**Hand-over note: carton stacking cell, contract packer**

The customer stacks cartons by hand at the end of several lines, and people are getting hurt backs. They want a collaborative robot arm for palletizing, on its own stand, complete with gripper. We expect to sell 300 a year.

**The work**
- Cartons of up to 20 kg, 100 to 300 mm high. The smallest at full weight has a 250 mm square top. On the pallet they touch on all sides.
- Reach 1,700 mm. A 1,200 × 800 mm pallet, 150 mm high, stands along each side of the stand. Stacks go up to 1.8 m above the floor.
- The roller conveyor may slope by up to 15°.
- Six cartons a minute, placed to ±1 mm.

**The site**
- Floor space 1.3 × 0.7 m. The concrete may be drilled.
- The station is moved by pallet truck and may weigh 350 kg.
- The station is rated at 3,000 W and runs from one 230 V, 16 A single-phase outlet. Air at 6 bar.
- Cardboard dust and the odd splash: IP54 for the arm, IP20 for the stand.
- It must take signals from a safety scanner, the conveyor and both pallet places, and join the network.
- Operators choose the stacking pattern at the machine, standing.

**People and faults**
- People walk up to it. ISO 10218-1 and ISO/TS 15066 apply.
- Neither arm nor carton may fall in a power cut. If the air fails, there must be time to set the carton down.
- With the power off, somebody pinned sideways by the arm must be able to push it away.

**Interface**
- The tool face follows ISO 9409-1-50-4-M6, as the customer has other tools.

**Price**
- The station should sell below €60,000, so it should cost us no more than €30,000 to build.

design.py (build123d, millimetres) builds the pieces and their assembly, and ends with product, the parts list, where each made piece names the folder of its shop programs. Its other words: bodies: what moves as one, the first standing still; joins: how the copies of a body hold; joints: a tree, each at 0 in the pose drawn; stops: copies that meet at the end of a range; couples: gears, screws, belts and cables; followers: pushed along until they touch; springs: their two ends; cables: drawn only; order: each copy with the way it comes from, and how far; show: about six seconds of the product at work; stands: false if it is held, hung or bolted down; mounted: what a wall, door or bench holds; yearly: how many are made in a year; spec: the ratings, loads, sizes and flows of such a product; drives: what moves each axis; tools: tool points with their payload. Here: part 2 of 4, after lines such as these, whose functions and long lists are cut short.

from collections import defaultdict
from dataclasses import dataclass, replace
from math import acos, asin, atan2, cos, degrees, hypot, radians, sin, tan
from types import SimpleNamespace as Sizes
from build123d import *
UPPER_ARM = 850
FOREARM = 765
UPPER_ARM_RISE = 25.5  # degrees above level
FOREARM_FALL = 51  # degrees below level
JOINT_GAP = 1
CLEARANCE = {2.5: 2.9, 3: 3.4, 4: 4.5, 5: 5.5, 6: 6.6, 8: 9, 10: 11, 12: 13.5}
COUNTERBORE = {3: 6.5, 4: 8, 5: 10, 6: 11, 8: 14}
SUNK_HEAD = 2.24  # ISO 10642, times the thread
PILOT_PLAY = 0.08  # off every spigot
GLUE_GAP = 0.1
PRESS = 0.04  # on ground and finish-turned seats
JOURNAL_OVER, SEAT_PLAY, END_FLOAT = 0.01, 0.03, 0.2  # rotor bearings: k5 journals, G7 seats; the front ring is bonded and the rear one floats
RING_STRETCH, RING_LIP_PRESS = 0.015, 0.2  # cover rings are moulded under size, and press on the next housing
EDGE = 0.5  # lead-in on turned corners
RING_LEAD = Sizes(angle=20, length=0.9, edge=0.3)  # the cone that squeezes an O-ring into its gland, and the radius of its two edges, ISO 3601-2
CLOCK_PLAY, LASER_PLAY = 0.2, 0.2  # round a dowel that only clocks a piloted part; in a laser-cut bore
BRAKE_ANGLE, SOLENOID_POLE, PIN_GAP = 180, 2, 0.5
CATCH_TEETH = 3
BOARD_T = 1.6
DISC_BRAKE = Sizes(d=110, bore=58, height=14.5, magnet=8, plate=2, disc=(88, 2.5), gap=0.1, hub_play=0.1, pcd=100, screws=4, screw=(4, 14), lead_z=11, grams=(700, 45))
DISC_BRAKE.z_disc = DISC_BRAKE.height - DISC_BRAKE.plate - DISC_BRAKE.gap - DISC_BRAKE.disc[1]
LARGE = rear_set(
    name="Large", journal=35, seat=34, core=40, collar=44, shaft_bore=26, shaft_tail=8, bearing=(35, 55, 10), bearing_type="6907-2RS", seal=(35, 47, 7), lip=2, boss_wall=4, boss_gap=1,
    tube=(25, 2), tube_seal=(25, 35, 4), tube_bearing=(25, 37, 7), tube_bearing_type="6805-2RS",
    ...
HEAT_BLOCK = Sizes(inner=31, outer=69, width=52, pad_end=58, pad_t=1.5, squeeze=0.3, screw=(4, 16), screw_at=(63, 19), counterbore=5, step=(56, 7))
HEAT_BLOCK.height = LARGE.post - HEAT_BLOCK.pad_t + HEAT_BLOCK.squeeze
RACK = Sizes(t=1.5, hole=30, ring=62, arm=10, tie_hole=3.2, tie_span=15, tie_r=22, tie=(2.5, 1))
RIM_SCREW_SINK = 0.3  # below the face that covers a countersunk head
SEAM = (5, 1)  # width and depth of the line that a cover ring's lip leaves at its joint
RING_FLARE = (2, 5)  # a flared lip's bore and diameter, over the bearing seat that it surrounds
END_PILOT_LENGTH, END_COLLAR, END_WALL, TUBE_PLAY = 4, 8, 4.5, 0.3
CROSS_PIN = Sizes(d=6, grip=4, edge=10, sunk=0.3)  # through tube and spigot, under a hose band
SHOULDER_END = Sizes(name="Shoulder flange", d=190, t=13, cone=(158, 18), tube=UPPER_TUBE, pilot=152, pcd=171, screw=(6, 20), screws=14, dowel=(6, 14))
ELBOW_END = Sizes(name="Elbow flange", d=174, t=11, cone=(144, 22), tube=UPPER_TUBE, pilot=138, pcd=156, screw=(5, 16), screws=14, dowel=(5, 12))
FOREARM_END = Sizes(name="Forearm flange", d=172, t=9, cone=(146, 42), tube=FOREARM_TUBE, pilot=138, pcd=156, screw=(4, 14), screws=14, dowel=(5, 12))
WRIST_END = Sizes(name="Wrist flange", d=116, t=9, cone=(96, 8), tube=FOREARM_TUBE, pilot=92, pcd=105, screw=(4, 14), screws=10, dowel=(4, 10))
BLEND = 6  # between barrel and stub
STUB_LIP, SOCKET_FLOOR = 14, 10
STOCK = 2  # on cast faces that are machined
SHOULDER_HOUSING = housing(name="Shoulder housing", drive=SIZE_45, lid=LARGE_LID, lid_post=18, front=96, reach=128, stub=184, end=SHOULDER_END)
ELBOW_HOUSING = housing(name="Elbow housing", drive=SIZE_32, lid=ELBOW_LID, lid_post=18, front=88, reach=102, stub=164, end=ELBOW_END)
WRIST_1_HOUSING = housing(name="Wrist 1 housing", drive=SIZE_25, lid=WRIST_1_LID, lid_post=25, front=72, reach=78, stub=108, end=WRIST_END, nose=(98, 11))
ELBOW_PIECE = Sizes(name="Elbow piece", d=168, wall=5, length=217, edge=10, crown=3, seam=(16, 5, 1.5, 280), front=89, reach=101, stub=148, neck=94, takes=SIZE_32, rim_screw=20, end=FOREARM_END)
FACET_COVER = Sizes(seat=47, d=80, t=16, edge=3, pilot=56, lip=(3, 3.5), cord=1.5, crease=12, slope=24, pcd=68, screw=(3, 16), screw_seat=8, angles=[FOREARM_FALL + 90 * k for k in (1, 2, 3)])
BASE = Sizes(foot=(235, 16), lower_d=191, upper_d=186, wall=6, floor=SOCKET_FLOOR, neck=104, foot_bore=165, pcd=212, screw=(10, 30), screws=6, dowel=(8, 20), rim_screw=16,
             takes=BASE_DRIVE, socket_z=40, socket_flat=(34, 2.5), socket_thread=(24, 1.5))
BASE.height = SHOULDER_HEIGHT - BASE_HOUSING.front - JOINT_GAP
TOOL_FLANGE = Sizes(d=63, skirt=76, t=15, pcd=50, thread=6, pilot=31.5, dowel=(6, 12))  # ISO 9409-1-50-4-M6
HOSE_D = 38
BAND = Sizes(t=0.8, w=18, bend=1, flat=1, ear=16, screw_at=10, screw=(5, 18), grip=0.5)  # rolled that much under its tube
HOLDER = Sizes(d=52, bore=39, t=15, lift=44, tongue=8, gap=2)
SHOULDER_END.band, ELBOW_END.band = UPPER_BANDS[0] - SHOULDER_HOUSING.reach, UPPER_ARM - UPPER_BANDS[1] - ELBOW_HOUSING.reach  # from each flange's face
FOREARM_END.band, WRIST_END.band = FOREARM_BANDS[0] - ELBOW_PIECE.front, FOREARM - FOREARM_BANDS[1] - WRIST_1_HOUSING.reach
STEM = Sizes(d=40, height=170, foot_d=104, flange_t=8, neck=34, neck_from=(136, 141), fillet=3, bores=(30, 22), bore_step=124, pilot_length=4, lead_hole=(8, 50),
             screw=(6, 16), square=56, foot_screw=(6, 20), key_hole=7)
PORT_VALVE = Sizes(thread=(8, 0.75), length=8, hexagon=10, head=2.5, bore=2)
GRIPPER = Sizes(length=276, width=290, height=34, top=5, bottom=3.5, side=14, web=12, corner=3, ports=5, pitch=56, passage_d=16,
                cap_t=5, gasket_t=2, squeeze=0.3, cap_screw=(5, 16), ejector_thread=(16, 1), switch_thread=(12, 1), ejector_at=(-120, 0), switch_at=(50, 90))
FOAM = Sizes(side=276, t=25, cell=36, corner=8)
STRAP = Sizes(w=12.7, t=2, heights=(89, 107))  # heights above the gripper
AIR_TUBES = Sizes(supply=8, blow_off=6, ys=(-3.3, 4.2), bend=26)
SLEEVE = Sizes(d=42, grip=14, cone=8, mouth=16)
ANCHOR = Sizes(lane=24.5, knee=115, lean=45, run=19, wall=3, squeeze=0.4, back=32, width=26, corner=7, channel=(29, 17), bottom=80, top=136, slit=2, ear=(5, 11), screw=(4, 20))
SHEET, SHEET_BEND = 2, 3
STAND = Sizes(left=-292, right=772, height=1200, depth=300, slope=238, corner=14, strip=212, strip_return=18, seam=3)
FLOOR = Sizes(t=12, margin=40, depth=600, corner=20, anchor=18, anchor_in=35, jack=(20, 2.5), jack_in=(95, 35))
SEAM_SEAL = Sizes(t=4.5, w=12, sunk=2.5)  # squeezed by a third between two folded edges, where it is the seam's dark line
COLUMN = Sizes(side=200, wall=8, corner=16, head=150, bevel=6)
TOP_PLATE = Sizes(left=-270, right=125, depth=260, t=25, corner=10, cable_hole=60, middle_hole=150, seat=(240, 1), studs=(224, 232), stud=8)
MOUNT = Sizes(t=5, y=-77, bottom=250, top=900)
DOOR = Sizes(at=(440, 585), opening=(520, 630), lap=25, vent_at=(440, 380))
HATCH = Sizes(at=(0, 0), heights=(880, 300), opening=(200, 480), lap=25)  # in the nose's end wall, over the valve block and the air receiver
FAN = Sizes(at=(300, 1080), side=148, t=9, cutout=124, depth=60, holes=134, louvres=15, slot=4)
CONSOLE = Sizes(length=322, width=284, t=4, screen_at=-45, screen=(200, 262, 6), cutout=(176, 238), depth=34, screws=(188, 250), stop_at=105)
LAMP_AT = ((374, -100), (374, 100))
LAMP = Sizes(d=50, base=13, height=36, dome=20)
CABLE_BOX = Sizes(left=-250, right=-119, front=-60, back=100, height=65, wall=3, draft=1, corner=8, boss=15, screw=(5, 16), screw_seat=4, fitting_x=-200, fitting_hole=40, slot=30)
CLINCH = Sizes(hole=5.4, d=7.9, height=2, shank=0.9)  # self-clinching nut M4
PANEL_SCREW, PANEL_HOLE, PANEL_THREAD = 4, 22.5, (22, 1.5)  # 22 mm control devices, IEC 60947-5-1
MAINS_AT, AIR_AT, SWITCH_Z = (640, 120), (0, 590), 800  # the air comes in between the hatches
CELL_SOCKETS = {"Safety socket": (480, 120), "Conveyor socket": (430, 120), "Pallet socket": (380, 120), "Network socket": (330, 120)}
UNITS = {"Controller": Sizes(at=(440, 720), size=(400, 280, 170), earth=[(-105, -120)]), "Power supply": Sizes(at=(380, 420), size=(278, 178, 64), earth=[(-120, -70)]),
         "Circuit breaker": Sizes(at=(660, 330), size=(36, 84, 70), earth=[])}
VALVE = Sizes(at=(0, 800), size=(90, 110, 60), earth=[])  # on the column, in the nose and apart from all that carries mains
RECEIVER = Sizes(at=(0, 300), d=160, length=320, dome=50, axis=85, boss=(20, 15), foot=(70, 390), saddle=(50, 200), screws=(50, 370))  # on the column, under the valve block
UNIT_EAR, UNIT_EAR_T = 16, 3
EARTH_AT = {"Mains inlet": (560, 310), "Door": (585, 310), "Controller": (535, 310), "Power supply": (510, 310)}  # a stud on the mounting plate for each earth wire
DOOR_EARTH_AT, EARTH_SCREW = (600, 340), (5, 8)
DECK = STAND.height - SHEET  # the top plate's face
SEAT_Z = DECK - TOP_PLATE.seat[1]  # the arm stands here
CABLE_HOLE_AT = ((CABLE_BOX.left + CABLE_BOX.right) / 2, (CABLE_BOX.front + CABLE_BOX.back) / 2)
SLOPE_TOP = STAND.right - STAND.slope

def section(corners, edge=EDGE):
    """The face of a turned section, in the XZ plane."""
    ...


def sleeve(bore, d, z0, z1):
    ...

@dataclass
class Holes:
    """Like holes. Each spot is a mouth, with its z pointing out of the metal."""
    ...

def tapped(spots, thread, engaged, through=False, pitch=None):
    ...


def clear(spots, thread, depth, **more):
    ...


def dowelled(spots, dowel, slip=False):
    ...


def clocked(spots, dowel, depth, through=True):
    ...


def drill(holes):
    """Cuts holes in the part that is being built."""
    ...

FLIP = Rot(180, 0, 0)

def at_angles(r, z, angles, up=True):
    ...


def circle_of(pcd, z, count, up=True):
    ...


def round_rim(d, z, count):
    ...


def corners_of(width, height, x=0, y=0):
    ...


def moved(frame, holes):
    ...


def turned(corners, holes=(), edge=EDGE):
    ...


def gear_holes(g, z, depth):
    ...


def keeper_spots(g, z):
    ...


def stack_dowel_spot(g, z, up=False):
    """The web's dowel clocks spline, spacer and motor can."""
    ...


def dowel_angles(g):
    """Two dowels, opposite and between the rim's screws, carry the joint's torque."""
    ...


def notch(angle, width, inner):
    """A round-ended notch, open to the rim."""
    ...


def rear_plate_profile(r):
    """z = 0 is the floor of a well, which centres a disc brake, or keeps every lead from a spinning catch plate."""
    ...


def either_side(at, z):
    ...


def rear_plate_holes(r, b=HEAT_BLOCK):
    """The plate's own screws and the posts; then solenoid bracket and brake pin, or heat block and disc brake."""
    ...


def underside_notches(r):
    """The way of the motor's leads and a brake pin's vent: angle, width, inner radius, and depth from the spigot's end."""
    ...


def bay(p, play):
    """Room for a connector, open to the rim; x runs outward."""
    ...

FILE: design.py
def make_rear_plate(r):
    spigot_end = -r.plate_rim - r.plate_spigot
    with BuildPart() as plate:
        revolve(section(rear_plate_profile(r)), Axis.Z)
        if r.clutch:
            with BuildSketch():
                with Locations(Rot(0, 0, BRAKE_ANGLE)):
                    SlotCenterPoint((r.pin_r - r.pin_d, 0), (r.pin_r, 0), r.pin_d)
            extrude(amount=r.guard, mode=Mode.SUBTRACT)
        drill(rear_plate_holes(r))
        for *way, depth in underside_notches(r):
            extrude(Pos(0, 0, spigot_end) * notch(*way), depth, mode=Mode.SUBTRACT)
        for p in r.plugs:
            extrude(Pos(0, 0, spigot_end) * Rot(0, 0, p.angle) * bay(p, GLUE_GAP), r.guard - spigot_end, mode=Mode.SUBTRACT)
    return plate.part


def brake_hub_profile(r):
    """Pressed on the rotor shaft until its nose meets the rear bearing. Its bore carries the cable tube's bearing."""
    h, bore, seat = r.hub, r.seat - PRESS, r.tube_bearing[1] - JOURNAL_OVER
    return [(bore, -r.lip), (h.nose, -r.lip), (h.nose, h.flange[0]), (h.d, h.flange[0]), (h.d, h.flange[1], 0) if r.clutch else (h.d, h.flange[1]), (h.sleeve, h.flange[1]), (h.sleeve, h.end),
            (seat, h.end), (seat, r.z_tube_bearing), (bore, r.z_tube_bearing)]


def make_brake_hub(r=LARGE):
    """Its square drives a brake disc."""
    with BuildPart() as hub:
        revolve(section(brake_hub_profile(r)), Axis.Z)
        with BuildSketch(Plane.XY.offset(DISC_BRAKE.magnet)):
            Circle(r.hub.d)
            Rectangle(r.hub.flats, r.hub.flats, mode=Mode.SUBTRACT)
        extrude(amount=r.hub.end, mode=Mode.SUBTRACT)
    return hub.part


def clip_groove(c):
    """Its diameter, and where it begins and ends."""
    return c.clip[0], c.z_clip + c.clip[2] - c.groove, c.z_clip + c.clip[2]


def flats_start(c):
    return c.z_ring - c.lining


def make_clutch_hub(r):
    h = r.hub
    with BuildPart() as hub:
        revolve(section(brake_hub_profile(r)), Axis.Z)
        d, z0, z1 = clip_groove(r.clutch)
        revolve(section([(*corner, 0) for corner in sleeve(d, h.d, z0, z1)]), Axis.Z, mode=Mode.SUBTRACT)
        with BuildSketch(Plane.XY.offset(flats_start(r.clutch))):
            Rectangle(h.d, h.d)
            Rectangle(h.d, h.flats, mode=Mode.SUBTRACT)
        extrude(amount=h.end, mode=Mode.SUBTRACT)
    return hub.part


def make_clutch_ring(hub, t, keyed=False):
    """A friction washer or, keyed on the hub's flats, a pressure ring."""
    with BuildPart() as ring:
        with BuildSketch():
            Circle(hub.d / 2)
        extrude(amount=t)
        with BuildSketch():
            Circle((hub.sleeve + LASER_PLAY) / 2)
            if keyed:
                Rectangle(hub.d, hub.flats + LASER_PLAY, mode=Mode.INTERSECT)
        extrude(amount=t, mode=Mode.SUBTRACT)
    return ring.part


def make_catch_plate(r):
    """Turns freely on the clutch hub, between two friction washers."""
    c, (root, tip) = r.hub, r.tooth
    start = ((c.d / 2) ** 2 - (root / 2) ** 2) ** 0.5 - 1
    with BuildPart() as plate:
        with BuildSketch() as star:
            Circle(c.d / 2)
            with PolarLocations(0, CATCH_TEETH):
                Polygon((start, -root / 2), (r.catch_r, -tip / 2), (r.catch_r, tip / 2), (start, root / 2), align=None)
            Circle(r.catch_r, mode=Mode.INTERSECT)
            fillet(star.vertices().filter_by(lambda v: hypot(v.X, v.Y) < c.d / 2 + 0.1 and abs(v.Y) > 0.1), tip)
            Circle((c.sleeve + LASER_PLAY) / 2, mode=Mode.SUBTRACT)
        extrude(amount=r.catch_t)
    return plate.part


def brake_pin_profile(r):
    return sleeve(0, r.pin_d - 0.05, -r.plate_rim, r.pin_top)


def make_brake_pin(r):
    return turned(brake_pin_profile(r))


def make_brake_spring(s):
    return turned(sleeve(s.d - 2 * s.wire, s.d, 0, s.fitted))


def bracket_holes(r):
    height = r.bracket[3]
    return [clear(either_side(r.bracket_holes, height), r.bracket_screw[0], height), tapped([Pos(r.pin_r, 0, height)], r.solenoid_nose[0], height, True, r.solenoid_nose[1])]


def make_solenoid_bracket(r):
    """Lies on the well's wall, over the pin."""
    inner, outer, width, height = r.bracket
    with BuildPart() as bracket:
        with Locations((inner, 0, 0)):
            Box(outer - inner, width, height, align=(Align.MIN, Align.CENTER, Align.MIN))
        drill(bracket_holes(r))
    return bracket.part


HEAT_BLOCK_PLAY = 2  # round the motor's plug


def heat_block_holes(b=HEAT_BLOCK):
    return [clear(either_side(b.screw_at, b.height), b.screw[0], b.height, counterbore=(COUNTERBORE[b.screw[0]], b.counterbore))]


def make_heat_block(b=HEAT_BLOCK):
    """Takes the 18 W of a large board's bridges to the rear plate, and so to the housing: 2.5 W through 10 K/W of vias and pad, and 0.8 K/W beyond, leave a transistor 40 K over the plate."""
    with BuildPart() as block:
        with Locations((b.inner, 0, 0)):
            Box(b.outer - b.inner, b.width, b.height, align=(Align.MIN, Align.CENTER, Align.MIN))
        Box(b.step[0], b.width, b.step[1], align=(Align.MIN, Align.CENTER, Align.MIN), mode=Mode.SUBTRACT)  # over the brake
        extrude(bay(LARGE.plugs[0], HEAT_BLOCK_PLAY), b.height, mode=Mode.SUBTRACT)
        drill(heat_block_holes())
    return block.part


def board_hole_d(r):
    return {3: 3.2, 4: 4.3}[r.post_thread]


def plug_pins(p):
    """Where a plug's pins pass the board, and their holes."""
    return [(Vector(p.r, y).rotate(Axis.Z, p.angle), hole) for y, hole in p.pins]


def make_drive_board(r):
    with BuildPart() as board:
        with BuildSketch():
            Circle(r.board_d / 2)
            Circle(r.board_hole / 2, mode=Mode.SUBTRACT)
            add(notch(BRAKE_ANGLE, *r.board_notch), mode=Mode.SUBTRACT)
            with PolarLocations(r.post_r, r.posts, 180 / r.posts):
                Circle(board_hole_d(r) / 2, mode=Mode.SUBTRACT)
            for at, hole in [pin for p in r.plugs for pin in plug_pins(p)]:
                with Locations(at):
                    Circle(hole / 2, mode=Mode.SUBTRACT)
        extrude(amount=BOARD_T)
    return board.part


def make_wire_rack(r=LARGE):
    with BuildPart() as rack:
        with BuildSketch() as spider:
            Circle(RACK.ring / 2)
            with PolarLocations(r.post_r / 2, r.posts, 180 / r.posts):
                SlotCenterToCenter(r.post_r, RACK.arm)
            fillet(spider.vertices().filter_by(lambda v: abs(hypot(v.X, v.Y) - RACK.ring / 2) < 0.1 and abs(v.Y) > 0.1), RACK.arm / 2)
            Circle(RACK.hole / 2, mode=Mode.SUBTRACT)
            with PolarLocations(r.post_r, r.posts, 180 / r.posts):
                Circle(CLEARANCE[r.post_thread] / 2, mode=Mode.SUBTRACT)
            with PolarLocations(RACK.tie_r, r.posts):
                with Locations((0, -RACK.tie_span / 2), (0, RACK.tie_span / 2)):
                    Circle(RACK.tie_hole / 2, mode=Mode.SUBTRACT)
        extrude(amount=RACK.t)
    return rack.part


# ================================================================ housings, lids and cover rings
def mouth(h):
    """The stub's end face: z points out of it, x toward the housing's front."""
    return Plane((h.reach, 0, h.front), (0, 0, -1), (1, 0, 0)).location


def window(h):
    return Plane((-FACET_COVER.seat, 0, h.front), (0, 0, -1), (-1, 0, 0)).location


def ring_seat(d, g):
    return d - 2 * g.ring_t


def socket_holes(g, d):
    """For the flange of drive g, in a socket that is d across outside and whose mouth is z = 0."""
    wall, pins = (ring_seat(d, g) - g.spigot) / 2, dowelled(at_angles(g.dowel_r, -g.socket, dowel_angles(g)), g.dowel)
    return [clear(round_rim(ring_seat(d, g), -g.socket / 2, g.rim_screws), g.rim_thread, wall + 1, sink=SUNK_HEAD * g.rim_thread + 2 * RIM_SCREW_SINK),
            replace(pins, depth=SOCKET_FLOOR, through=True) if g.rear is LARGE else pins]


def end_grip(e):
    return e.t - e.screw[0] - 0.5


def face_holes(e):
    """For the tube end e, in a face at z = 0."""
    return [tapped(circle_of(e.pcd, 0, e.screws), e.screw[0], e.screw[1] - end_grip(e)), dowelled(at_angles(e.pcd / 2, 0, [0]), e.dowel, slip=True)]


def face_ring(e):
    """Depth of the thick ring that holds those threads."""
    return round(face_holes(e)[0].depth + 4)


def stub_holes(h):
    return moved(mouth(h), socket_holes(h.takes, h.stub) if h.takes else face_holes(h.end))


def window_holes(h, c=FACET_COVER):
    return moved(window(h), [tapped(at_angles(c.pcd / 2, 0, c.angles), c.screw[0], c.screw[1] - c.screw_seat)])


def web_holes(h):
    g = h.drive
    return [*gear_holes(g, g.z_web, g.web_t), tapped(keeper_spots(g, g.z_web), g.keeper[0], g.web_t, through=True),
            replace(dowelled(stack_dowel_spot(g, g.z_web), g.stack_dowel), depth=g.web_t, through=True)]


def gland(seat, cord):
    """Counterbore for an O-ring round a lip in that seat, squeezed by a fifth: diameter and depth."""
    return seat - 0.1 + 1.6 * cord, 1.4 * cord


def stub_inside(h, beyond=0):
    """Section of the stub's cored room."""
    neck, ring = (h.neck, h.takes.socket + SOCKET_FLOOR) if h.takes else (h.end.pilot - 2 * STOCK, face_ring(h.end))
    room = h.stub - 2 * h.wall
    wide = [(room, -h.reach, 0), (room, -ring, 4), (neck, -ring, 0)] if h.stub > 100 else [(neck, -h.reach, 0)]
    return [(0, -h.reach), *wide, (neck, beyond, 0), (0, beyond)]


def blended(barrel, h, beyond):
    """A barrel and its stub, with a blend where they meet."""
    back = FACET_COVER.seat + beyond if getattr(h, "window", False) else 0
    with BuildPart() as body:
        revolve(section(barrel), Axis.Z)
        with BuildSketch(Plane(mouth(h)).offset(20)):
            Circle(h.stub / 2)
        extrude(amount=-h.reach - back - 20)
        fillet([e for e in body.edges() if e.geom_type not in (GeomType.LINE, GeomType.CIRCLE)], BLEND if h.d > 100 else BLEND / 2)
        if not h.takes:
            add(Solid.revolve(section([(0, -STUB_LIP - 4), (h.stub - 2, -STUB_LIP - 4), (h.end.d, -STUB_LIP), (h.end.d, 10, 0), (0, 10)]), 360, Axis.Z).moved(mouth(h)))
        split(bisect_by=Plane(mouth(h)).offset(beyond), keep=Keep.BOTTOM)
    return body.part


def housing_outside(h, beyond=0):
    """The cast body; its end faces stand that far beyond the finished ones."""
    nose = [(h.nose[0], -20, 0), (h.nose[0], 0, 0), (h.d, h.nose[1])] if h.nose else [(h.d, -20, 0)]
    with BuildPart() as body:
        add(blended([(0, -20), *nose, (h.d, h.length + 20, 0), (0, h.length + 20)], h, beyond))
        split(bisect_by=Plane.XY.offset(-beyond), keep=Keep.TOP)
        split(bisect_by=Plane.XY.offset(h.length + beyond), keep=Keep.BOTTOM)
    return body.part


def spline_land(g):
    """The seat next to the web: its diameter and where it begins."""
    return g.d if g.inset else g.spline_d, g.z_web - g.spline_w / 2


def barrel_profile(h):
    """Finished bore of a housing from its front to its rear: gear seat, web, motor room and lid seat."""
    g, room = h.drive, h.d - 2 * h.wall
    (ring_d, ring_depth), (land, z_land), spot = gland(room, h.lid.cord), spline_land(g), g.can_flange[0] + 1
    seat, land, web = (d + SEAT_PLAY for d in (g.d, land, g.web_bore))  # G7: each seat is gauged after a trial cut
    return [(seat, 0), *[(seat, z_land), (land, z_land)] * (land < seat), (land, g.z_web), (web, g.z_web), (web, g.z_can), (spot, g.z_can), (spot, g.z_can + STOCK, 0),
            (room, g.z_can + STOCK, 2), (room, h.length - ring_depth), (ring_d, h.length - ring_depth), (ring_d, h.length)]


def gear_relief(h):
    """Cored room between the two lands of the gear's seat."""
    g, room = h.drive, h.d - 2 * h.wall
    z0, z1 = max(g.bearing_w, h.nose[1] + h.wall if h.nose else 0), spline_land(g)[1] - STOCK
    return [(0, z0), (room, z0, 4), (room, z1, 4), (0, z1)] if room > g.d + 10 else None


def stub_room(h, beyond=0):
    """The stub's room opens into the barrel behind the web only."""
    with BuildPart() as room:
        add(Solid.revolve(section(stub_inside(h, beyond)), 360, Axis.Z).moved(mouth(h)))
        if h.window:
            add(Solid.revolve(section(sleeve(0, h.neck, -FACET_COVER.seat, beyond), 0.01), 360, Axis.Z).moved(window(h)))
        sill = h.drive.z_can + STOCK + 0.5
        revolve(section([(0, -1), (h.d - 1, -1, 0), (h.d - 1, sill - 3), (h.d - 7, sill), (0, sill)]), Axis.Z, mode=Mode.SUBTRACT)
    return room.part


def socket_cuts(g, d):
    """The socket and the seat of its cover ring, below a mouth at z = 0."""
    seat = ring_seat(d, g)
    return [[(0, -g.socket), (g.spigot, -g.socket, 0), (g.spigot, -EDGE), (g.spigot + 2 * EDGE, 0), (0, 0)], [(seat, -g.ring_w, 0), (d + 14, -g.ring_w, 0), (d + 14, 0, 0), (seat, 0, 0)]]


def pilot_cut(e):
    return [(0, -END_PILOT_LENGTH - 1), (e.pilot, -END_PILOT_LENGTH - 1, 0), (e.pilot, -EDGE), (e.pilot + 2 * EDGE, 0), (0, 0)]


def gland_wall(seat, cord, lead=RING_LEAD):
    """From the gland's floor, over its lead-in, onto the face."""
    d, depth = gland(seat, cord)
    mouth_d = d + 2 * lead.length * tan(radians(lead.angle))
    return [(d, -depth, 0), (d, -lead.length, lead.edge), (mouth_d, 0, lead.edge), (mouth_d + cord, 0, 0)]


def window_cut(c=FACET_COVER):
    wall = gland_wall(c.pilot, c.cord)
    return [(0, -c.lip[1] - 0.5), (c.pilot, -c.lip[1] - 0.5, 0), (c.pilot, wall[0][1], 0), *wall, (wall[-1][0], 1, 0), (0, 1)]


def cut_round(frame, profiles):
    for profile in profiles:
        add(Solid.revolve(section(profile), 360, Axis.Z).moved(frame), mode=Mode.SUBTRACT)


def make_housing(h):
    with BuildPart() as part:
        add(housing_outside(h))
        revolve(section([*barrel_profile(h), (3 * h.d, h.length), (3 * h.d, 0)]), Axis.Z, mode=Mode.INTERSECT)
        if gear_relief(h):
            revolve(section(gear_relief(h)), Axis.Z, mode=Mode.SUBTRACT)
        add(stub_room(h), mode=Mode.SUBTRACT)
        cut_round(mouth(h), socket_cuts(h.takes, h.stub) if h.takes else [pilot_cut(h.end)])
        if h.window:
            cut_round(window(h), [window_cut()])
            drill(window_holes(h))
        drill(web_holes(h) + stub_holes(h))
    return part.part


def elbow_outside(beyond=0, h=ELBOW_PIECE):
    z, width, depth, sweep = h.seam
    groove = [(h.d + 2, z - width / 2 - 1, 0), (h.d + 2, z + width / 2 + 1, 0), (h.d - 2 * depth, z + width / 2 - depth, 0), (h.d - 2 * depth, z - width / 2 + depth, 0)]
    with BuildPart() as body:
        add(blended([(0, -beyond), (h.end.d, -beyond, 0), (h.end.d, 5), (h.d, 7), (h.d, h.length - h.crown, h.edge), (0, h.length)], h, beyond))
        revolve(Rot(0, 0, 180 - sweep / 2) * section(groove), Axis.Z, sweep, mode=Mode.SUBTRACT)
    return body.part


def elbow_room(beyond=0, h=ELBOW_PIECE):
    neck, room, ring = h.end.pilot - 2 * STOCK, h.d - 2 * h.wall, face_ring(h.end)
    with BuildPart() as part:
        revolve(section([(0, -beyond), (neck, -beyond, 0), (neck, ring, 0), (room, ring, 4), (room, h.length - h.crown - h.wall, h.edge - h.wall), (0, h.length - h.wall)]), Axis.Z)
        add(Solid.revolve(section(stub_inside(h, beyond)), 360, Axis.Z).moved(mouth(h)))
    return part.part


def make_elbow_piece(h=ELBOW_PIECE):
    with BuildPart() as part:
        add(elbow_outside())
        add(elbow_room(), mode=Mode.SUBTRACT)
        cut_round(mouth(h), socket_cuts(h.takes, h.stub))
        cut_round(FLIP, [pilot_cut(h.end)])
        drill(stub_holes(h) + moved(FLIP, face_holes(h.end)))
    return part.part


def base_profile(b=BASE):
    g, floor = b.takes, b.height - b.takes.socket
    seat, under = ring_seat(b.upper_d, g), floor - b.floor
    return [(b.foot_bore, 0), (b.foot[0], 0), b.foot, (b.lower_d, b.foot[1]), (b.upper_d, b.height - g.ring_w, 0), (seat, b.height - g.ring_w), (seat, b.height), (g.spigot, b.height), (g.spigot, floor),
            (b.neck, floor, 0), (b.neck, under, 0), (b.upper_d - 2 * b.wall, under, 10), (b.lower_d - 2 * b.wall, b.foot[1], 4), (b.foot_bore, b.foot[1] - 3, 0)]


def base_socket_spot(b=BASE):
    return Pos(b.socket_flat[1] - b.lower_d / 2, 0, b.socket_z) * Rot(0, -90, 0)


def base_holes(b=BASE):
    return [clear(circle_of(b.pcd, b.foot[1], b.screws), b.screw[0], b.foot[1]), Holes(at_angles(b.pcd / 2, 0, [0, 180], up=False), b.dowel[0] + 0.2, b.dowel[1] / 2 + 1),
            *moved(Pos(0, 0, b.height), socket_holes(b.takes, b.upper_d)), tapped([base_socket_spot()], b.socket_thread[0], b.wall + 1, True, b.socket_thread[1])]


def make_base(b=BASE):
    with BuildPart() as base:
        revolve(section(base_profile()), Axis.Z)
        with BuildSketch(Plane(base_socket_spot())):
            Circle(b.socket_flat[0] / 2)
        extrude(amount=b.socket_flat[1] + 1, mode=Mode.SUBTRACT)
        drill(base_holes())
    return base.part


def lid_profile(lid):
    """z = 0 is the seam."""
    lip_d = lid.d - 2 * lid.wall - 0.1
    inside = lip_d - 2 * lid.lip[0]
    return [(0, lid.height), (lid.d, lid.height, lid.edge), (lid.d, 0), (lip_d, 0), (lip_d, -lid.lip[1]), (inside, -lid.lip[1]), (inside, lid.height - lid.top, 1), (0, lid.height - lid.top)]


def lid_holes(lid):
    return [clear(circle_of(2 * lid.rear.post_r, lid.height, lid.rear.posts), lid.screw[0], lid.top, sink=SUNK_HEAD * lid.screw[0])]


def make_lid(lid):
    return turned(lid_profile(lid), lid_holes(lid))


def facet_cover_profile(c=FACET_COVER):
    lip_d = c.pilot - 0.1
    inside = lip_d - 2 * c.lip[0]
    return [(0, c.t), (c.d - 2 * c.edge, c.t), (c.d, c.t - c.edge), (c.d, 0), (lip_d, 0), (lip_d, -c.lip[1]), (inside, -c.lip[1]), (inside, 3, 1), (0, 3)]


def facet_cover_holes(c=FACET_COVER):
    return [clear(at_angles(c.pcd / 2, c.t, c.angles), c.screw[0], c.t, counterbore=(COUNTERBORE[c.screw[0]], c.t - c.screw_seat))]


def facet(c=FACET_COVER):
    """The sloping facet; its crease stands square to the forearm."""
    return Rot(0, 0, FOREARM_FALL) * Pos(c.crease, 0, c.t) * Rot(0, c.slope, 0)


def make_facet_cover():
    with BuildPart() as cover:
        revolve(section(facet_cover_profile()), Axis.Z)
        drill(facet_cover_holes())
        split(bisect_by=Plane(facet()), keep=Keep.BOTTOM)
    return cover.part


def cover_ring_profile(g, d):
    """Rubber band over a socket's screws; its thinner end shuts the joint gap as a greased lip. On a slim socket the lip flares out, past the output bearing, to the housing's face."""
    bore, end, (width, depth) = round(ring_seat(d, g) * (1 - RING_STRETCH), 1), JOINT_GAP + RING_LIP_PRESS, SEAM
    inner, outer = (g.d + more for more in RING_FLARE)
    if d < outer:
        lip = [(outer, end - width), (outer, end), (inner, end), (inner, 0), (bore, 0)]
    else:
        lip = [(d, end - width), (d - 2 * depth, end - width), (d - 2 * depth, end), (bore, end)]
    return [(*corner, 0) for corner in [(bore, -g.ring_w), (d, -g.ring_w), *lip]]


def make_cover_ring(g, d):
    return turned(cover_ring_profile(g, d))


# ================================================================ link tubes
def end_length(e):
    return e.t + e.cone[1] + END_COLLAR


def spigot_end(e):
    return e.band + CROSS_PIN.edge


def tube_end_profile(e):
    """z = 0 is the face on the housing. The spigot is long enough to keep its glue near 2 MPa at the joint's peak torque."""
    (d, wall), pilot, shoulder = e.tube, e.pilot - PILOT_PLAY, end_length(e)
    spigot = d - 2 * wall - TUBE_PLAY
    bore = spigot - 2 * END_WALL
    return [(pilot, -END_PILOT_LENGTH), (pilot, 0), (e.d, 0), (e.d, e.t), (e.cone[0], e.t), (d, e.t + e.cone[1]), (d, shoulder), (spigot, shoulder), (spigot, spigot_end(e)),
            (bore, spigot_end(e)), (bore, e.t + e.cone[1] - 2), (pilot - 2 * END_WALL, e.t - 5), (pilot - 2 * END_WALL, -END_PILOT_LENGTH)]


def cross_pin_spots(d, z):
    return [Rot(0, 0, a) * Pos(d / 2, 0, z) * Rot(0, 90, 0) for a in (0, 180)]


def tube_end_holes(e):
    """Screws, dowel, and the cross pins; glue fills their play, so that the jig alone sets the flange."""
    return [clear(circle_of(e.pcd, e.t, e.screws), e.screw[0], e.t, counterbore=(COUNTERBORE[e.screw[0]], e.t - end_grip(e))), dowelled(at_angles(e.pcd / 2, 0, [0], up=False), e.dowel),
            clocked(cross_pin_spots(e.tube[0] - 2 * e.tube[1] - TUBE_PLAY, e.band), [CROSS_PIN.d], END_WALL + 1)]


def make_tube_end(e):
    return turned(tube_end_profile(e), tube_end_holes(e))


UPPER_TUBE_LENGTH = UPPER_ARM - SHOULDER_HOUSING.reach - ELBOW_HOUSING.reach - end_length(SHOULDER_END) - end_length(ELBOW_END)
FOREARM_TUBE_LENGTH = FOREARM - ELBOW_PIECE.front - WRIST_1_HOUSING.reach - end_length(FOREARM_END) - end_length(WRIST_END)


def link_tube_holes(length, first, last):
    (d, wall), levels = first.tube, (first.band - end_length(first), length - last.band + end_length(last))
    return [Holes([spot for z in levels for spot in cross_pin_spots(d, z)], CROSS_PIN.d - 0.01, wall + 1, True, reamed=True)]


def make_tube(tube, length, holes=()):
    with BuildPart() as part:
        with BuildSketch():
            Circle(tube[0] / 2)
            Circle(tube[0] / 2 - tube[1], mode=Mode.SUBTRACT)
        extrude(amount=length)
        drill(holes)
    return part.part

# ================================================================ hose bands and holders
def gripped(tube):
    return tube[0] - BAND.grip, tube[1]


def band_opening(tube):
    """Angle from the ears' middle to where the band leaves the tube."""
    reach = tube[0] / 2 + BAND.t + BAND.bend
    return degrees(asin((HOLDER.tongue / 2 + BAND.t + BAND.bend) / hypot(reach, BAND.flat)) + atan2(BAND.flat, reach))


def band_screw_spot(tube, y):
    return Pos(tube[0] / 2 + BAND.screw_at, y, 0) * Rot(-90, 0, 0)


def make_band(tube):
    """A strip round the tube's z, with two ears toward +x."""
    r, turn = tube[0] / 2, band_opening(tube)
    with BuildPart() as band:
        with BuildSketch():
            with BuildLine():
                for radius, bend in ((r, BAND.bend + BAND.t), (r + BAND.t, BAND.bend)):
                    wrap = CenterArc((0, 0), radius, 180, turn - 180)
                    flat = Line(wrap @ 1, wrap @ 1 + (wrap % 1) * BAND.flat)
                    root = JernArc(flat @ 1, flat % 1, bend, 90 - turn)
                    Line(root @ 1, (r + BAND.ear, (root @ 1).Y))
                Line((r + BAND.ear, HOLDER.tongue / 2), (r + BAND.ear, HOLDER.tongue / 2 + BAND.t))
                mirror(about=Plane.XZ)
            make_face()
        extrude(amount=BAND.w / 2, both=True)
        drill([clear([band_screw_spot(tube, HOLDER.tongue)], BAND.screw[0], 2 * HOLDER.tongue)])
    return band.part


def holder_holes():
    return [clear([band_screw_spot((0, 0), HOLDER.tongue / 2)], BAND.screw[0], HOLDER.tongue)]


def make_hose_holder(h=HOLDER):
    """x = 0 is the tube's surface."""
    with BuildPart() as holder:
        with BuildSketch():
            with Locations((h.gap, 0)):
                Rectangle(h.lift - h.gap, h.tongue, align=(Align.MIN, Align.CENTER))
            with Locations((h.lift, 0)):
                Circle(h.d / 2)
                Circle(h.bore / 2, mode=Mode.SUBTRACT)
        extrude(amount=h.t / 2, both=True)
        drill(holder_holes())
    return holder.part


# ================================================================ gripper
def stem_profile(s=STEM, f=TOOL_FLANGE):
    """z = 0 is the gripper's top."""
    pilot, under, top = f.pilot - PILOT_PLAY, s.height - s.flange_t, s.height + s.pilot_length
    shank = [(s.d, s.flange_t), (s.d, s.neck_from[0]), (s.neck, s.neck_from[1]), (s.neck, under)]
    return [(s.bores[0], 0), (s.foot_d, 0), (s.foot_d, s.flange_t), *[(*corner, s.fillet) for corner in shank], (f.d, under), (f.d, s.height), (pilot, s.height), (pilot, top),
            (s.bores[1], top), (s.bores[1], s.bore_step, 0), (s.bores[0], s.bore_step)]


def stem_foot_spots(z):
    return [Pos(x, y, z) for x, y in corners_of(STEM.square, STEM.square)]


def stem_holes(s=STEM, f=TOOL_FLANGE):
    """Screws and dowel at the tool face; in the foot its own screws, and holes that let a driver through to the upper ones; the way of the switch's lead."""
    return [clear(circle_of(f.pcd, s.height, 4), f.thread, s.flange_t), Holes(at_angles(f.pcd / 2, s.height, [0]), f.dowel[0] - 0.01, s.flange_t, True, reamed=True),
            clear(stem_foot_spots(s.flange_t), s.foot_screw[0], s.flange_t), Holes(circle_of(f.pcd, 0, 4, up=False), s.key_hole, s.flange_t + s.fillet, True),
            Holes([Pos(0, s.d / 2, s.lead_hole[1]) * Rot(-90, 0, 0)], s.lead_hole[0], s.d - s.bores[0], True)]


def make_stem():
    return turned(stem_profile(), stem_holes())


def gripper_chambers(b=GRIPPER):
    """Each chamber of the profile, from y to y."""
    web, side = STEM.square / 2, b.width / 2 - b.side
    return [(-side, -web - b.web / 2), (b.web / 2 - web, web - b.web / 2), (web + b.web / 2, side)]


def cap_screw_ys(b=GRIPPER):
    return [side * y for side in (-1, 1) for y in (STEM.square / 2, (b.width - b.side) / 2)]


def port_grid(b=GRIPPER):
    steps = [(k - (b.ports - 1) / 2) * b.pitch for k in range(b.ports)]
    return [(x, y) for x in steps for y in steps]


def port_spots(b=GRIPPER):
    return [Pos(x, y, -b.height) * FLIP for x, y in port_grid()]


def gripper_holes(b=GRIPPER):
    """Stem screws, ejector and switch, port valves, passages through the webs, cap screws."""
    ends = [Pos(side * b.length / 2, y, -b.height / 2) * Rot(0, side * 90, 0) for side in (-1, 1) for y in cap_screw_ys()]
    return [tapped(stem_foot_spots(0), STEM.foot_screw[0], STEM.foot_screw[1] - STEM.flange_t),
            *[tapped([Pos(*at)], d, b.top, True, pitch) for at, (d, pitch) in ((b.ejector_at, b.ejector_thread), (b.switch_at, b.switch_thread))],
            tapped(port_spots(), PORT_VALVE.thread[0], b.bottom, True, PORT_VALVE.thread[1]),
            Holes([Pos(x, y, -b.height) * FLIP for x, y in corners_of(3 * b.pitch, STEM.square)], b.passage_d, b.height / 2),
            tapped(ends, b.cap_screw[0], b.cap_screw[1] - b.cap_t - b.gasket_t + b.squeeze)]


def gripper_face(b=GRIPPER):
    with BuildSketch() as face:
        with Locations((0, -b.height / 2)):
            RectangleRounded(b.width, b.height, b.corner)
        for y0, y1 in gripper_chambers():
            with Locations(((y0 + y1) / 2, (b.bottom - b.top - b.height) / 2)):
                RectangleRounded(y1 - y0, b.height - b.top - b.bottom, b.corner, mode=Mode.SUBTRACT)
    return face.sketch


def make_gripper_body(b=GRIPPER):
    with BuildPart() as body:
        extrude(Plane.YZ * gripper_face(), b.length / 2, both=True)
        drill(gripper_holes())
    return body.part


def make_gripper_end(t, open_chambers, b=GRIPPER):
    """The end cap, or with open chambers its gasket."""
    with BuildPart() as end:
        with BuildSketch():
            add(gripper_face() if open_chambers else Face(gripper_face().face().outer_wire()))
            with Locations(*[(y, -b.height / 2) for y in cap_screw_ys()]):
                Circle(CLEARANCE[b.cap_screw[0]] / 2, mode=Mode.SUBTRACT)
        extrude(amount=t)
    return end.part


def make_foam_pad():
    with BuildPart() as pad:
        with BuildSketch():
            RectangleRounded(FOAM.side, FOAM.side, FOAM.corner)
            with Locations(*port_grid()):
                Circle(FOAM.cell / 2, mode=Mode.SUBTRACT)
        extrude(amount=FOAM.t)
    return pad.part


def make_port_valve(v=PORT_VALVE):
    """Screwed in from its cell of the foam; the ball inside is not drawn."""
    with BuildPart() as valve:
        with BuildSketch():
            RegularPolygon(v.hexagon / 2, 6, major_radius=False)
            Circle(v.bore / 2, mode=Mode.SUBTRACT)
        extrude(amount=v.head)
        revolve(section(sleeve(v.bore, v.thread[0], -v.length, v.head / 2)), Axis.Z)
    return valve.part


BLOW_OFF_PORT = Pos(28, 0, 13) * Rot(0, 90, 0)  # on the ejector's side


def make_ejector(b=GRIPPER):
    with BuildPart() as ejector:
        revolve(section([(12, -b.top), (b.ejector_thread[0], -b.top), (b.ejector_thread[0], 0), (30, 0), (30, 22), (16, 26), (16, 38), (8.2, 38), (8.2, 20), (12, 20)]), Axis.Z)
        with BuildSketch(Plane(BLOW_OFF_PORT)):
            Circle(6)
        extrude(amount=-16)
        drill([Holes([BLOW_OFF_PORT], AIR_TUBES.blow_off + 0.2, 12)])
    return ejector.part


def make_vacuum_switch(b=GRIPPER):
    with BuildPart() as switch:
        revolve(section(sleeve(0, b.switch_thread[0], -b.top, 1)), Axis.Z)
        with BuildSketch():
            RectangleRounded(30, 30, 4)
        extrude(amount=22)
    return switch.part


HOSE_END = Pos(-ANCHOR.lane, 0, ANCHOR.knee) * Rot(0, 180 - ANCHOR.lean, 0) * Pos(0, 0, -ANCHOR.run)  # from the gripper's top; z runs out of the hose


def sleeve_outside(more=0, s=SLEEVE):
    return [(s.d + more, -s.grip), (s.d + more, 0, 0), (s.mouth + 4 + more, s.cone, 0)]


def make_hose_sleeve(s=SLEEVE):
    """Its ribs lie in the last corrugations of the hose, which ends at z = 0."""
    return turned([(HOSE_D, -s.grip), *sleeve_outside(), (s.mouth, s.cone), (s.mouth, s.cone - 1.5), (HOSE_D, -0.5)])


def anchor_screw_spot(x, a=ANCHOR):
    return HOSE_END * Pos(x, SLEEVE.d / 2 + a.wall + a.ear[1] / 2, -SLEEVE.grip / 2) * Rot(0, 90 if x > 0 else -90, 0)


def saddle(more=0, a=ANCHOR):
    with BuildSketch() as outline:
        with Locations((-a.back - more, 0)):
            RectangleRounded(a.back + more, a.width + 2 * more, a.corner + more, align=(Align.MIN, Align.CENTER))
    return outline.sketch


def make_hose_anchor(a=ANCHOR, s=SLEEVE):
    """A slit cup that squeezes the hose's sleeve, on a saddle that is strapped to the stem; the air tubes pass under it free of load."""
    def cup(more, z0, lift):
        corners = [(0, z0), (s.d + more, z0), *[(d, z + lift) for d, z, _ in sleeve_outside(more)[1:]], (0, s.cone + lift)]
        return Solid.revolve(section([(*corner, 0) for corner in corners]), 360, Axis.Z).moved(HOSE_END)

    with BuildPart() as anchor:
        extrude(Pos(0, 0, a.bottom) * saddle(), a.top - a.bottom)
        add(cup(2 * a.wall, -s.grip, a.wall))
        with Locations(HOSE_END * Pos(0, s.d / 2, -s.grip / 2)):
            Box(a.slit + 2 * a.ear[0], a.wall + a.ear[1], s.grip, align=(Align.CENTER, Align.MIN, Align.CENTER))
        add(cup(-a.squeeze, -s.grip - 1, 0), mode=Mode.SUBTRACT)
        with Locations(HOSE_END):
            Cylinder(s.mouth / 2, a.run, align=(Align.CENTER, Align.CENTER, Align.MIN), mode=Mode.SUBTRACT)
            with Locations((0, 0, s.cone)):
                Box(a.slit, s.d, 2 * s.grip, align=(Align.CENTER, Align.MIN, Align.MAX), mode=Mode.SUBTRACT)
        with BuildSketch(Plane.XY.offset(a.bottom)):
            RectangleRounded(2 * a.channel[0], a.channel[1], a.wall)
        extrude(amount=a.knee + a.run / 2 - a.bottom, mode=Mode.SUBTRACT)
        Cylinder(STEM.d / 2, 2 * STEM.height, mode=Mode.SUBTRACT)
        drill([clear([anchor_screw_spot(a.slit / 2 + a.ear[0])], a.screw[0], a.slit + 2 * a.ear[0])])
    return anchor.part


def make_strap(s=STRAP, a=ANCHOR):
    """Drawn tight round the stem and the anchor's saddle, with its head behind."""
    x, y = a.corner - a.back, a.width / 2 - a.corner
    turn = degrees(atan2(y, x) - acos((STEM.d / 2 - a.corner) / hypot(x, y)))
    with BuildPart() as strap:
        with Locations((0, STEM.d / 2 + s.t / 2, 0)):
            Box(s.w, 3 * s.t, s.w + s.t, align=(Align.CENTER, Align.MIN, Align.CENTER))
        for more, mode in ((s.t, Mode.ADD), (0, Mode.SUBTRACT)):
            with BuildSketch():
                with BuildLine():
                    big, corner = CenterArc((0, 0), STEM.d / 2 + more, 0, turn), CenterArc((x, y), a.corner + more, turn, 180 - turn)
                    Line(big @ 1, corner @ 0)
                    Line(corner @ 1, (-a.back - more, 0))
                    mirror(about=Plane.XZ)
                make_face()
            extrude(amount=s.w / 2, both=True, mode=mode)
    return strap.part


# ================================================================ stand
def cable_box_corners(c=CABLE_BOX):
    return corners_of(c.right - c.left - c.boss - 4, c.back - c.front - c.boss - 4, *CABLE_HOLE_AT)


def make_floor_plate(f=FLOOR):
    length, middle = STAND.right - STAND.left + 2 * f.margin, (STAND.right + STAND.left) / 2
    with BuildPart() as plate:
        with BuildSketch():
            with Locations((middle, 0)):
                RectangleRounded(length, f.depth, f.corner)
            with Locations(*corners_of(length - 2 * f.anchor_in, f.depth - 2 * f.anchor_in, middle)):
                Circle(f.anchor / 2, mode=Mode.SUBTRACT)
        extrude(amount=f.t)
        jacks = corners_of(length - 2 * f.jack_in[0], f.depth - 2 * f.jack_in[1], middle)
        drill([tapped([Pos(x, y, f.t) for x, y in jacks], f.jack[0], f.t, through=True, pitch=f.jack[1])])
    return plate.part


COLUMN_LENGTH = DECK - TOP_PLATE.t - COLUMN.head - FLOOR.t
PANEL_HEIGHT = DECK - FLOOR.t


def receiver_screws(v=RECEIVER):
    return corners_of(*v.screws, *v.at)


def column_holes():
    """For the valve block and the air receiver."""
    return [tapped([Pos(-COLUMN.side / 2, -x, z - FLOOR.t) * Rot(0, -90, 0) for x, z in unit_screws(VALVE) + receiver_screws()], 5, COLUMN.wall, through=True)]


def column_section(c=COLUMN):
    with BuildSketch() as tube:
        RectangleRounded(c.side, c.side, c.corner)
        RectangleRounded(c.side - 2 * c.wall, c.side - 2 * c.wall, c.corner - c.wall, mode=Mode.SUBTRACT)
    return tube.sketch


def make_column():
    with BuildPart() as column:
        extrude(column_section(), COLUMN_LENGTH)
        drill(column_holes())
    return column.part


def make_column_head():
    with BuildPart() as head:
        extrude(column_section(), COLUMN.head)
        chamfer(head.faces().sort_by(Axis.Z)[0].outer_wire().edges(), COLUMN.bevel)
    return head.part


def top_plate_holes(p=TOP_PLATE):
    """All are blind, and end above the weld."""
    seat = p.t - p.seat[1]
    return [tapped(circle_of(BASE.pcd, seat, BASE.screws), BASE.screw[0], BASE.screw[1] - BASE.foot[1]), dowelled(at_angles(BASE.pcd / 2, seat, [0, 180]), BASE.dowel),
            tapped([Pos(x, y, p.t) for x, y in cable_box_corners()], CABLE_BOX.screw[0], CABLE_BOX.screw[1] - CABLE_BOX.screw_seat - SHEET)]


def stud_holes(p=TOP_PLATE):
    """They hold the welded head down on the mill."""
    return [clear([Pos(x, y, p.t) for x, y in corners_of(*p.studs)], p.stud, p.t)]


def top_plate_blank(p=TOP_PLATE):
    with BuildSketch() as blank:
        with Locations(((p.left + p.right) / 2, 0)):
            RectangleRounded(p.right - p.left, p.depth, p.corner)
        Circle(p.middle_hole / 2, mode=Mode.SUBTRACT)
        with Locations(CABLE_HOLE_AT):
            Circle(p.cable_hole / 2, mode=Mode.SUBTRACT)
    return blank.sketch


def make_top_plate():
    with BuildPart() as plate:
        extrude(top_plate_blank(), TOP_PLATE.t)
        with BuildSketch(Plane.XY.offset(TOP_PLATE.t)):
            Circle(TOP_PLATE.seat[0] / 2)
        extrude(amount=-TOP_PLATE.seat[1], mode=Mode.SUBTRACT)
        drill(top_plate_holes() + stud_holes())
    return plate.part


def make_channel(width, leg, radius):
    """An upright channel of sheet: its web's outside is y = 0, and its legs point to +y."""
    with BuildPart() as channel:
        with BuildSketch():
            with Locations((0, leg)):
                RectangleRounded(width, 2 * leg, radius + SHEET)
                RectangleRounded(width - 2 * SHEET, 2 * (leg - SHEET), radius, mode=Mode.SUBTRACT)
                Rectangle(2 * width, 2 * leg, align=(Align.CENTER, Align.MIN), mode=Mode.SUBTRACT)
        extrude(amount=PANEL_HEIGHT)
    return channel.part


NOSE_LEG = -STAND.left - STAND.strip / 2 - STAND.seam
PANEL_LEFT = STAND.strip / 2 + STAND.seam
FOLD = SHEET_BEND + SHEET


def folded_edge():
    """An upright edge, folded inward: the sheet's outside is y = 0 and runs on from x = FOLD; the fold's outside is x = 0."""
    leg = STAND.strip_return
    with BuildPart() as edge:
        with BuildSketch():
            RectangleRounded(2 * leg, 2 * leg, FOLD, align=Align.MIN)
            with Locations((SHEET, SHEET)):
                RectangleRounded(2 * leg, 2 * leg, SHEET_BEND, align=Align.MIN, mode=Mode.SUBTRACT)
            Rectangle(FOLD, leg, align=Align.MIN, mode=Mode.INTERSECT)
        extrude(amount=PANEL_HEIGHT)
    return edge.part


def hatch_screws():
    return [(x, height + z) for height in HATCH.heights for x, z in door_screws(HATCH)]


def nose_openings():
    """In the end wall, with heights from the floor."""
    with BuildSketch() as openings:
        with Locations(*[(0, height) for height in HATCH.heights]):
            RectangleRounded(*HATCH.opening, 10)
        with Locations(AIR_AT):
            Circle(PANEL_HOLE / 2)
        with Locations(*hatch_screws()):
            Circle(CLINCH.hole / 2)
    return openings.sketch


def make_nose_cover():
    with BuildPart() as cover:
        add(make_channel(STAND.depth, NOSE_LEG - FOLD, STAND.corner - SHEET))
        for side, z in ((-1, 0), (1, PANEL_HEIGHT)):
            add(Plane((side * STAND.depth / 2, NOSE_LEG, z), (0, -1, 0), (0, 0, -side)) * folded_edge())
        extrude(Plane.XZ * Pos(0, -FLOOR.t) * nose_openings(), -SHEET, mode=Mode.SUBTRACT)
    return cover.part


def make_column_strip():
    return make_channel(STAND.strip, STAND.strip_return, SHEET_BEND)


def stand_side(inset, left):
    """The stand seen from the front, that far inside its top, slope and end."""
    shift = inset * tan(radians(22.5))
    with BuildSketch() as side:
        Polygon((left, FLOOR.t), (STAND.right - inset, FLOOR.t), (STAND.right - inset, STAND.height - STAND.slope - shift), (SLOPE_TOP - shift, STAND.height - inset),
                (left, STAND.height - inset), align=None)
        fillet(side.vertices().filter_by(lambda v: v.X > SLOPE_TOP - 10 and v.Y > FLOOR.t + 1), SHEET_BEND + SHEET - inset)
    return side.sketch


SLOPE = Plane(((SLOPE_TOP + STAND.right) / 2, 0, STAND.height - STAND.slope / 2), (1, 0, -1), (1, 0, 1))  # x runs down the console
END_WALL_PLANE = Plane((STAND.right, 0, SWITCH_Z), (0, 0, -1), (1, 0, 0))


def screen_screws():
    return corners_of(*CONSOLE.screws, CONSOLE.screen_at)


def hood_openings(screw_hole=CLINCH.hole):
    """What the laser cuts in the hood's top, slope and end, each in its own plane."""
    with BuildSketch() as top:
        Circle(BASE.foot[0] / 2 + 2)
        with Locations(CABLE_HOLE_AT):
            Circle(TOP_PLATE.cable_hole / 2)
        with Locations(*cable_box_corners()):
            Circle(3.5)
        with Locations(*LAMP_AT):
            Circle(PANEL_HOLE / 2)
    with BuildSketch() as slope:
        with Locations((CONSOLE.screen_at, 0)):
            RectangleRounded(*CONSOLE.cutout, 2)
        with Locations((CONSOLE.stop_at, 0)):
            Circle(PANEL_HOLE / 2)
        with Locations(*screen_screws()):
            Circle(screw_hole / 2)
    with BuildSketch() as end:
        Circle(PANEL_HOLE / 2)
    return top.sketch, slope.sketch, end.sketch


def make_hood():
    with BuildPart() as hood:
        extrude(Plane.XZ * stand_side(0, STAND.left), STAND.depth / 2, both=True)
        extrude(Plane.XZ * stand_side(SHEET, STAND.left), STAND.depth / 2, both=True, mode=Mode.SUBTRACT)
        fillet(hood.edges().filter_by(Axis.Z).group_by(Axis.X)[0], STAND.corner)
        for plane, openings in zip((Plane.XY.offset(STAND.height), SLOPE, END_WALL_PLANE), hood_openings()):
            extrude(plane * openings, -SHEET, mode=Mode.SUBTRACT)
    return hood.part


def sheet_threads(points, t, thread):
    return [tapped([Pos(x, y, t) for x, y in points], thread, t, through=True)]


def fan_screws(at):
    return corners_of(FAN.holes, FAN.holes, *at)


def door_screws(d=DOOR):
    width, height = d.opening[0] + d.lap, d.opening[1] + d.lap
    return corners_of(width, height, *d.at) + [(d.at[0] + side * width / 2, d.at[1]) for side in (-1, 1)]


def unit_screws(u):
    return corners_of(u.size[0] + UNIT_EAR, u.size[1] - 20, *u.at)


def front_panel_blank(left=PANEL_LEFT + FOLD):
    with BuildSketch() as blank:
        add(stand_side(SHEET, left))
        with Locations(FAN.at):
            RectangleRounded(FAN.cutout + 1, FAN.cutout + 1, 2, mode=Mode.SUBTRACT)
        with Locations(*fan_screws(FAN.at)):
            Circle(CLINCH.hole / 2, mode=Mode.SUBTRACT)
    return blank.sketch, []


def back_panel_blank(left=PANEL_LEFT + FOLD):
    with BuildSketch() as blank:
        add(stand_side(SHEET, left))
        with Locations(DOOR.at):
            RectangleRounded(*DOOR.opening, 10, mode=Mode.SUBTRACT)
        with Locations(MAINS_AT, *CELL_SOCKETS.values()):
            Circle(PANEL_HOLE / 2, mode=Mode.SUBTRACT)
        with Locations(*door_screws()):
            Circle(CLINCH.hole / 2, mode=Mode.SUBTRACT)
    return blank.sketch, []


def hatch_blank(d=HATCH):
    with BuildSketch() as blank:
        with Locations(d.at):
            RectangleRounded(d.opening[0] + 2 * d.lap, d.opening[1] + 2 * d.lap, 10)
        with Locations(*door_screws(d)):
            Circle(CLEARANCE[PANEL_SCREW] / 2, mode=Mode.SUBTRACT)
    return blank.sketch, []


def door_blank(d=DOOR):
    with BuildSketch() as blank:
        add(hatch_blank(d)[0])
        with Locations(d.vent_at):
            RectangleRounded(FAN.cutout + 1, FAN.cutout + 1, 2, mode=Mode.SUBTRACT)
        with Locations(*fan_screws(d.vent_at)):
            Circle(CLINCH.hole / 2, mode=Mode.SUBTRACT)
        with Locations(DOOR_EARTH_AT):
            Circle(CLEARANCE[5] / 2, mode=Mode.SUBTRACT)
    return blank.sketch, []


def mounting_plate_blank(m=MOUNT):
    with BuildSketch() as blank:
        with Locations((COLUMN.side / 2, m.bottom)):
            Rectangle(STAND.right - SHEET - COLUMN.side / 2, m.top - m.bottom, align=Align.MIN)
    return blank.sketch, sheet_threads([*EARTH_AT.values(), *[p for u in UNITS.values() for p in unit_screws(u)]], m.t, 5)


def fascia_blank(c=CONSOLE):
    with BuildSketch() as blank:
        RectangleRounded(c.length, c.width, 6)
        add(hood_openings(CLEARANCE[PANEL_SCREW])[1], mode=Mode.SUBTRACT)
    return blank.sketch, []


def make_panel(blank, t=SHEET):
    outline, holes = blank()
    with BuildPart() as panel:
        extrude(outline, t, dir=(0, 0, 1))
        drill(holes)
    return panel.part


def make_side_panel(blank, inward):
    """The front or the back, with its edge at the seam folded toward +z (inward 1) or -z."""
    corner = (PANEL_LEFT, DECK, 0) if inward > 0 else (PANEL_LEFT, FLOOR.t, SHEET)
    with BuildPart() as panel:
        add(make_panel(blank))
        add(Plane(corner, (1, 0, 0), (0, -inward, 0)) * folded_edge())
    return panel.part


def make_seam_seal(s=SEAM_SEAL):
    with BuildPart() as seal:
        Box(s.t, s.w, PANEL_HEIGHT, align=(Align.CENTER, Align.CENTER, Align.MIN))
    return seal.part


HARNESS_Z = SEAT_Z + BASE.socket_z


def cable_box_holes(c=CABLE_BOX):
    """For the hose fitting."""
    return [Holes([Pos(c.fitting_x, c.front) * Rot(-c.draft, 0, 0) * Pos(0, 0, HARNESS_Z - STAND.height - 4) * Rot(90, 0, 0)], c.fitting_hole + 0.5, c.wall + 0.5, True)]


def plug_arch(c=CABLE_BOX):
    """Open to the rim, so that the box comes down over the mated plug."""
    z = HARNESS_Z - STAND.height
    foot = c.slot / 2 + z * tan(radians(3 * c.draft))
    with BuildPart() as arch:
        with BuildSketch(Plane.YZ.offset(c.right + 1)):
            with BuildLine():
                crown = CenterArc((0, z), c.slot / 2, 3 * c.draft, 180 - 6 * c.draft)
                Polyline(crown @ 1, (-foot, -1), (foot, -1), crown @ 0)
            make_face()
        extrude(amount=-3 * c.wall)
    return arch.part


def make_cable_box(drilled=True, arched=True, c=CABLE_BOX):
    """Covers the base's plug, and joins the hose to the stand."""
    size = (c.right - c.left, c.back - c.front)
    with BuildPart() as box:
        with BuildSketch():
            with Locations(CABLE_HOLE_AT):
                RectangleRounded(*size, c.corner)
        extrude(amount=c.height, taper=c.draft)
        fillet(box.edges().group_by(Axis.Z)[-1], 2)
        with BuildSketch():
            with Locations(CABLE_HOLE_AT):
                RectangleRounded(size[0] - 2 * c.wall, size[1] - 2 * c.wall, c.corner - c.wall)
        extrude(amount=c.height - c.wall, taper=c.draft, mode=Mode.SUBTRACT)
        fillet(box.edges().filter_by_position(Axis.Z, c.height - c.wall - 0.1, c.height - c.wall + 0.1), c.wall / 2)
        with Locations(*[Pos(x, y, 0) for x, y in cable_box_corners()]):
            widening = c.height * tan(radians(c.draft))
            Cone(c.boss / 2 - 0.5, c.boss / 2 - 0.5 + widening, c.height - 2, align=(Align.CENTER, Align.CENTER, Align.MIN))
            Cylinder(CLEARANCE[c.screw[0]] / 2, 2 * c.height, mode=Mode.SUBTRACT)
            with Locations((0, 0, c.screw_seat)):
                Cone(4.7, 4.7 + widening, c.height, align=(Align.CENTER, Align.CENTER, Align.MIN), mode=Mode.SUBTRACT)
        if arched:
            add(plug_arch(), mode=Mode.SUBTRACT)
        drill(cable_box_holes() * drilled)
    return box.part


# ---------------------------------------------------------------- bought parts of the stand; z = 0 is the panel's outside
def panel_shank(length):
    return [(PANEL_THREAD[0], 0), (PANEL_THREAD[0], -16), (19, -16), (19, -length), (0, -length)]


def make_signal_lamp(s=LAMP):
    return turned([(0, s.base), (s.d, s.base), (s.d, 0), *panel_shank(30)])


def make_lamp_lens(s=LAMP):
    return turned([(0, s.height), (s.d, s.height, s.dome), (s.d, s.base), (0, s.base)])


def make_stop_button():
    return turned([(0, 25), (30, 25, 5), (30, 17), (18, 15), (18, 9), (29, 7), (29, 0), *panel_shank(50)])


def make_main_switch():
    with BuildPart() as switch:
        revolve(section([(0, 10), (48, 10, 3), (48, 0), *panel_shank(50)]), Axis.Z)
        with BuildSketch():
            SlotOverall(42, 10)
        extrude(amount=26)
    return switch.part


def make_bulkhead(bore):
    return turned([(bore, 22), (20, 22, 4), (20, 6), (28, 6), (28, 0), (PANEL_THREAD[0], 0), (PANEL_THREAD[0], -14), (bore, -14)])


EARTH_LUG = Sizes(bore=5.3, d=10, t=0.8, length=18, washer_t=0.6)


def make_earth_lug(e=EARTH_LUG):
    with BuildPart() as lug:
        with BuildSketch():
            Circle(e.d / 2)
            Rectangle(5, e.length, align=(Align.CENTER, Align.MAX))
            Circle(e.bore / 2, mode=Mode.SUBTRACT)
        extrude(amount=e.t)
        with BuildSketch(Plane.XZ.offset(e.length)):
            with Locations((0, 2.6)):
                Circle(2.4)
        extrude(amount=-8)
    return lug.part


def make_mains_inlet():
    return turned([(0, 4), (18, 4), (18, 18), (24, 18), (24, 5), (30, 5), (30, 0), *panel_shank(30)])


def make_cell_socket():
    return turned([(0, 2), (12, 2), (12, 12), (16, 12), (16, 4), (28, 4), (28, 0), *panel_shank(30)])


BASE_SOCKET = Sizes(flange=(32, 3), thread=(28, 1.5), out=15, inside=12)
BASE_PLUG = Sizes(nut=(36, 5, 24), d=28, end=75)  # from the socket's seat; the nut stays outside the cable box


def make_base_socket(s=BASE_SOCKET):
    return turned([(0, s.out), (s.thread[0], s.out), (s.thread[0], s.flange[1]), s.flange, (s.flange[0], 0), (BASE.socket_thread[0], 0), (BASE.socket_thread[0], -s.inside), (0, -s.inside)])


def make_base_plug(p=BASE_PLUG, s=BASE_SOCKET):
    d, z0, z1 = p.nut
    return turned([(0, s.out), (s.thread[0], s.out), (s.thread[0], z0), (d, z0), (d, z1), (p.d, z1), (p.d, p.end - 12, 0), (p.d - 8, p.end), (0, p.end)])


FITTING = Sizes(d=46, out=45, run=100, ribs=12, rib=(3, 2.5, 16))


def make_hose_fitting(f=FITTING):
    """A 90 degree conduit fitting: the hose leaves it toward +x."""
    with BuildPart() as fitting:
        with BuildLine() as path:
            FilletPolyline((0, 0, 0), (0, 0, f.out), (f.run, 0, f.out), radius=f.d / 2 + 2)
        with BuildSketch():
            Circle(f.d / 2)
            Circle(15, mode=Mode.SUBTRACT)
        sweep(path=path.line)
        revolve(section(sleeve(30, CABLE_BOX.fitting_hole, -12, 1)), Axis.Z)
        with BuildSketch():
            with PolarLocations(f.d / 2, f.ribs, 180 / f.ribs):
                Rectangle(2 * f.rib[1], f.rib[0])
        extrude(amount=f.rib[2])
        with BuildSketch(Plane((f.run, 0, f.out), z_dir=(-1, 0, 0))):
            Circle(f.d / 2 + 3)
            Circle(f.d / 2 - 1, mode=Mode.SUBTRACT)
        extrude(amount=45)
        drill([Holes([Pos(f.run, 0, f.out) * Rot(0, 90, 0)], HOSE_D + 1, 30, True)])
    return fitting.part


def make_filter(depth, f=FAN):
    with BuildPart() as unit:
        with BuildSketch():
            RectangleRounded(f.side, f.side, 4)
        extrude(amount=f.t)
        with BuildSketch():
            RectangleRounded(f.cutout, f.cutout, 3)
        extrude(amount=-depth)
        with BuildSketch(Plane.XY.offset(f.t)):
            with GridLocations(0, f.cutout / f.louvres, 1, f.louvres):
                Rectangle(f.cutout - 6, f.slot)
        extrude(amount=-f.t - depth, mode=Mode.SUBTRACT)
        drill([clear([Pos(x, y, f.t) for x, y in fan_screws((0, 0))], PANEL_SCREW, f.t, counterbore=(8.5, f.t - 4))])
    return unit.part


def make_touch_panel(c=CONSOLE):
    with BuildPart() as panel:
        with BuildSketch():
            RectangleRounded(*c.screen[:2], 5)
        extrude(amount=c.screen[2])
        with BuildSketch():
            RectangleRounded(c.cutout[0] - 2, c.cutout[1] - 2, 3)
        extrude(amount=-c.depth)
        with BuildSketch(Plane.XY.offset(c.screen[2])):
            Rectangle(c.screen[0] - 40, c.screen[1] - 40)
        extrude(amount=-1, mode=Mode.SUBTRACT)
        drill([clear([Pos(x, y, c.screen[2]) for x, y in corners_of(*c.screws)], PANEL_SCREW, c.screen[2], counterbore=(8.5, 3))])
    return panel.part


def earth_spots(u):
    """The earth terminal in the face of a metal case."""
    return [Pos(x, y, u.size[2]) for x, y in u.earth]


def make_unit(u):
    with BuildPart() as unit:
        with BuildSketch():
            RectangleRounded(*u.size[:2], 3)
        extrude(amount=u.size[2])
        with BuildSketch():
            Rectangle(u.size[0] + 2 * UNIT_EAR, u.size[1])
        extrude(amount=UNIT_EAR_T)
        drill([clear([Pos(x - u.at[0], y - u.at[1], UNIT_EAR_T) for x, y in unit_screws(u)], 5, UNIT_EAR_T)])
        drill([tapped([spot], *EARTH_SCREW) for spot in earth_spots(u)])
    return unit.part


def make_receiver(v=RECEIVER):
    """Upright along y, on a foot; the tube plugs into its upper boss, and the lower one is its drain cock."""
    half, (boss, out) = v.length / 2, v.boss
    ends = [(0, -half - out), (boss, -half - out), (boss, -half), (v.d, -half, v.dome), (v.d, half, v.dome), (boss, half), (boss, half + out)]
    port = AIR_TUBES.supply + 0.2
    with BuildPart() as receiver:
        with BuildSketch():
            RectangleRounded(*v.foot, 5)
        extrude(amount=UNIT_EAR_T)
        Box(*v.saddle, v.axis / 2, align=(Align.CENTER, Align.CENTER, Align.MIN))
        add(Pos(0, 0, v.axis) * Rot(-90, 0, 0) * turned([*ends, (port, half + out), (port, half), (0, half)]))
        drill([clear([Pos(x, y, UNIT_EAR_T) for x, y in corners_of(*v.screws)], 5, UNIT_EAR_T)])
    return receiver.part


# ================================================================ where each piece goes, what holds it, and in what order
X, Y, Z = Vector(1, 0, 0), Vector(0, 1, 0), Vector(0, 0, 1)
UP_ARM = Vector(-cos(radians(UPPER_ARM_RISE)), 0, sin(radians(UPPER_ARM_RISE)))
DOWN_ARM = Vector(-cos(radians(FOREARM_FALL)), 0, -sin(radians(FOREARM_FALL)))
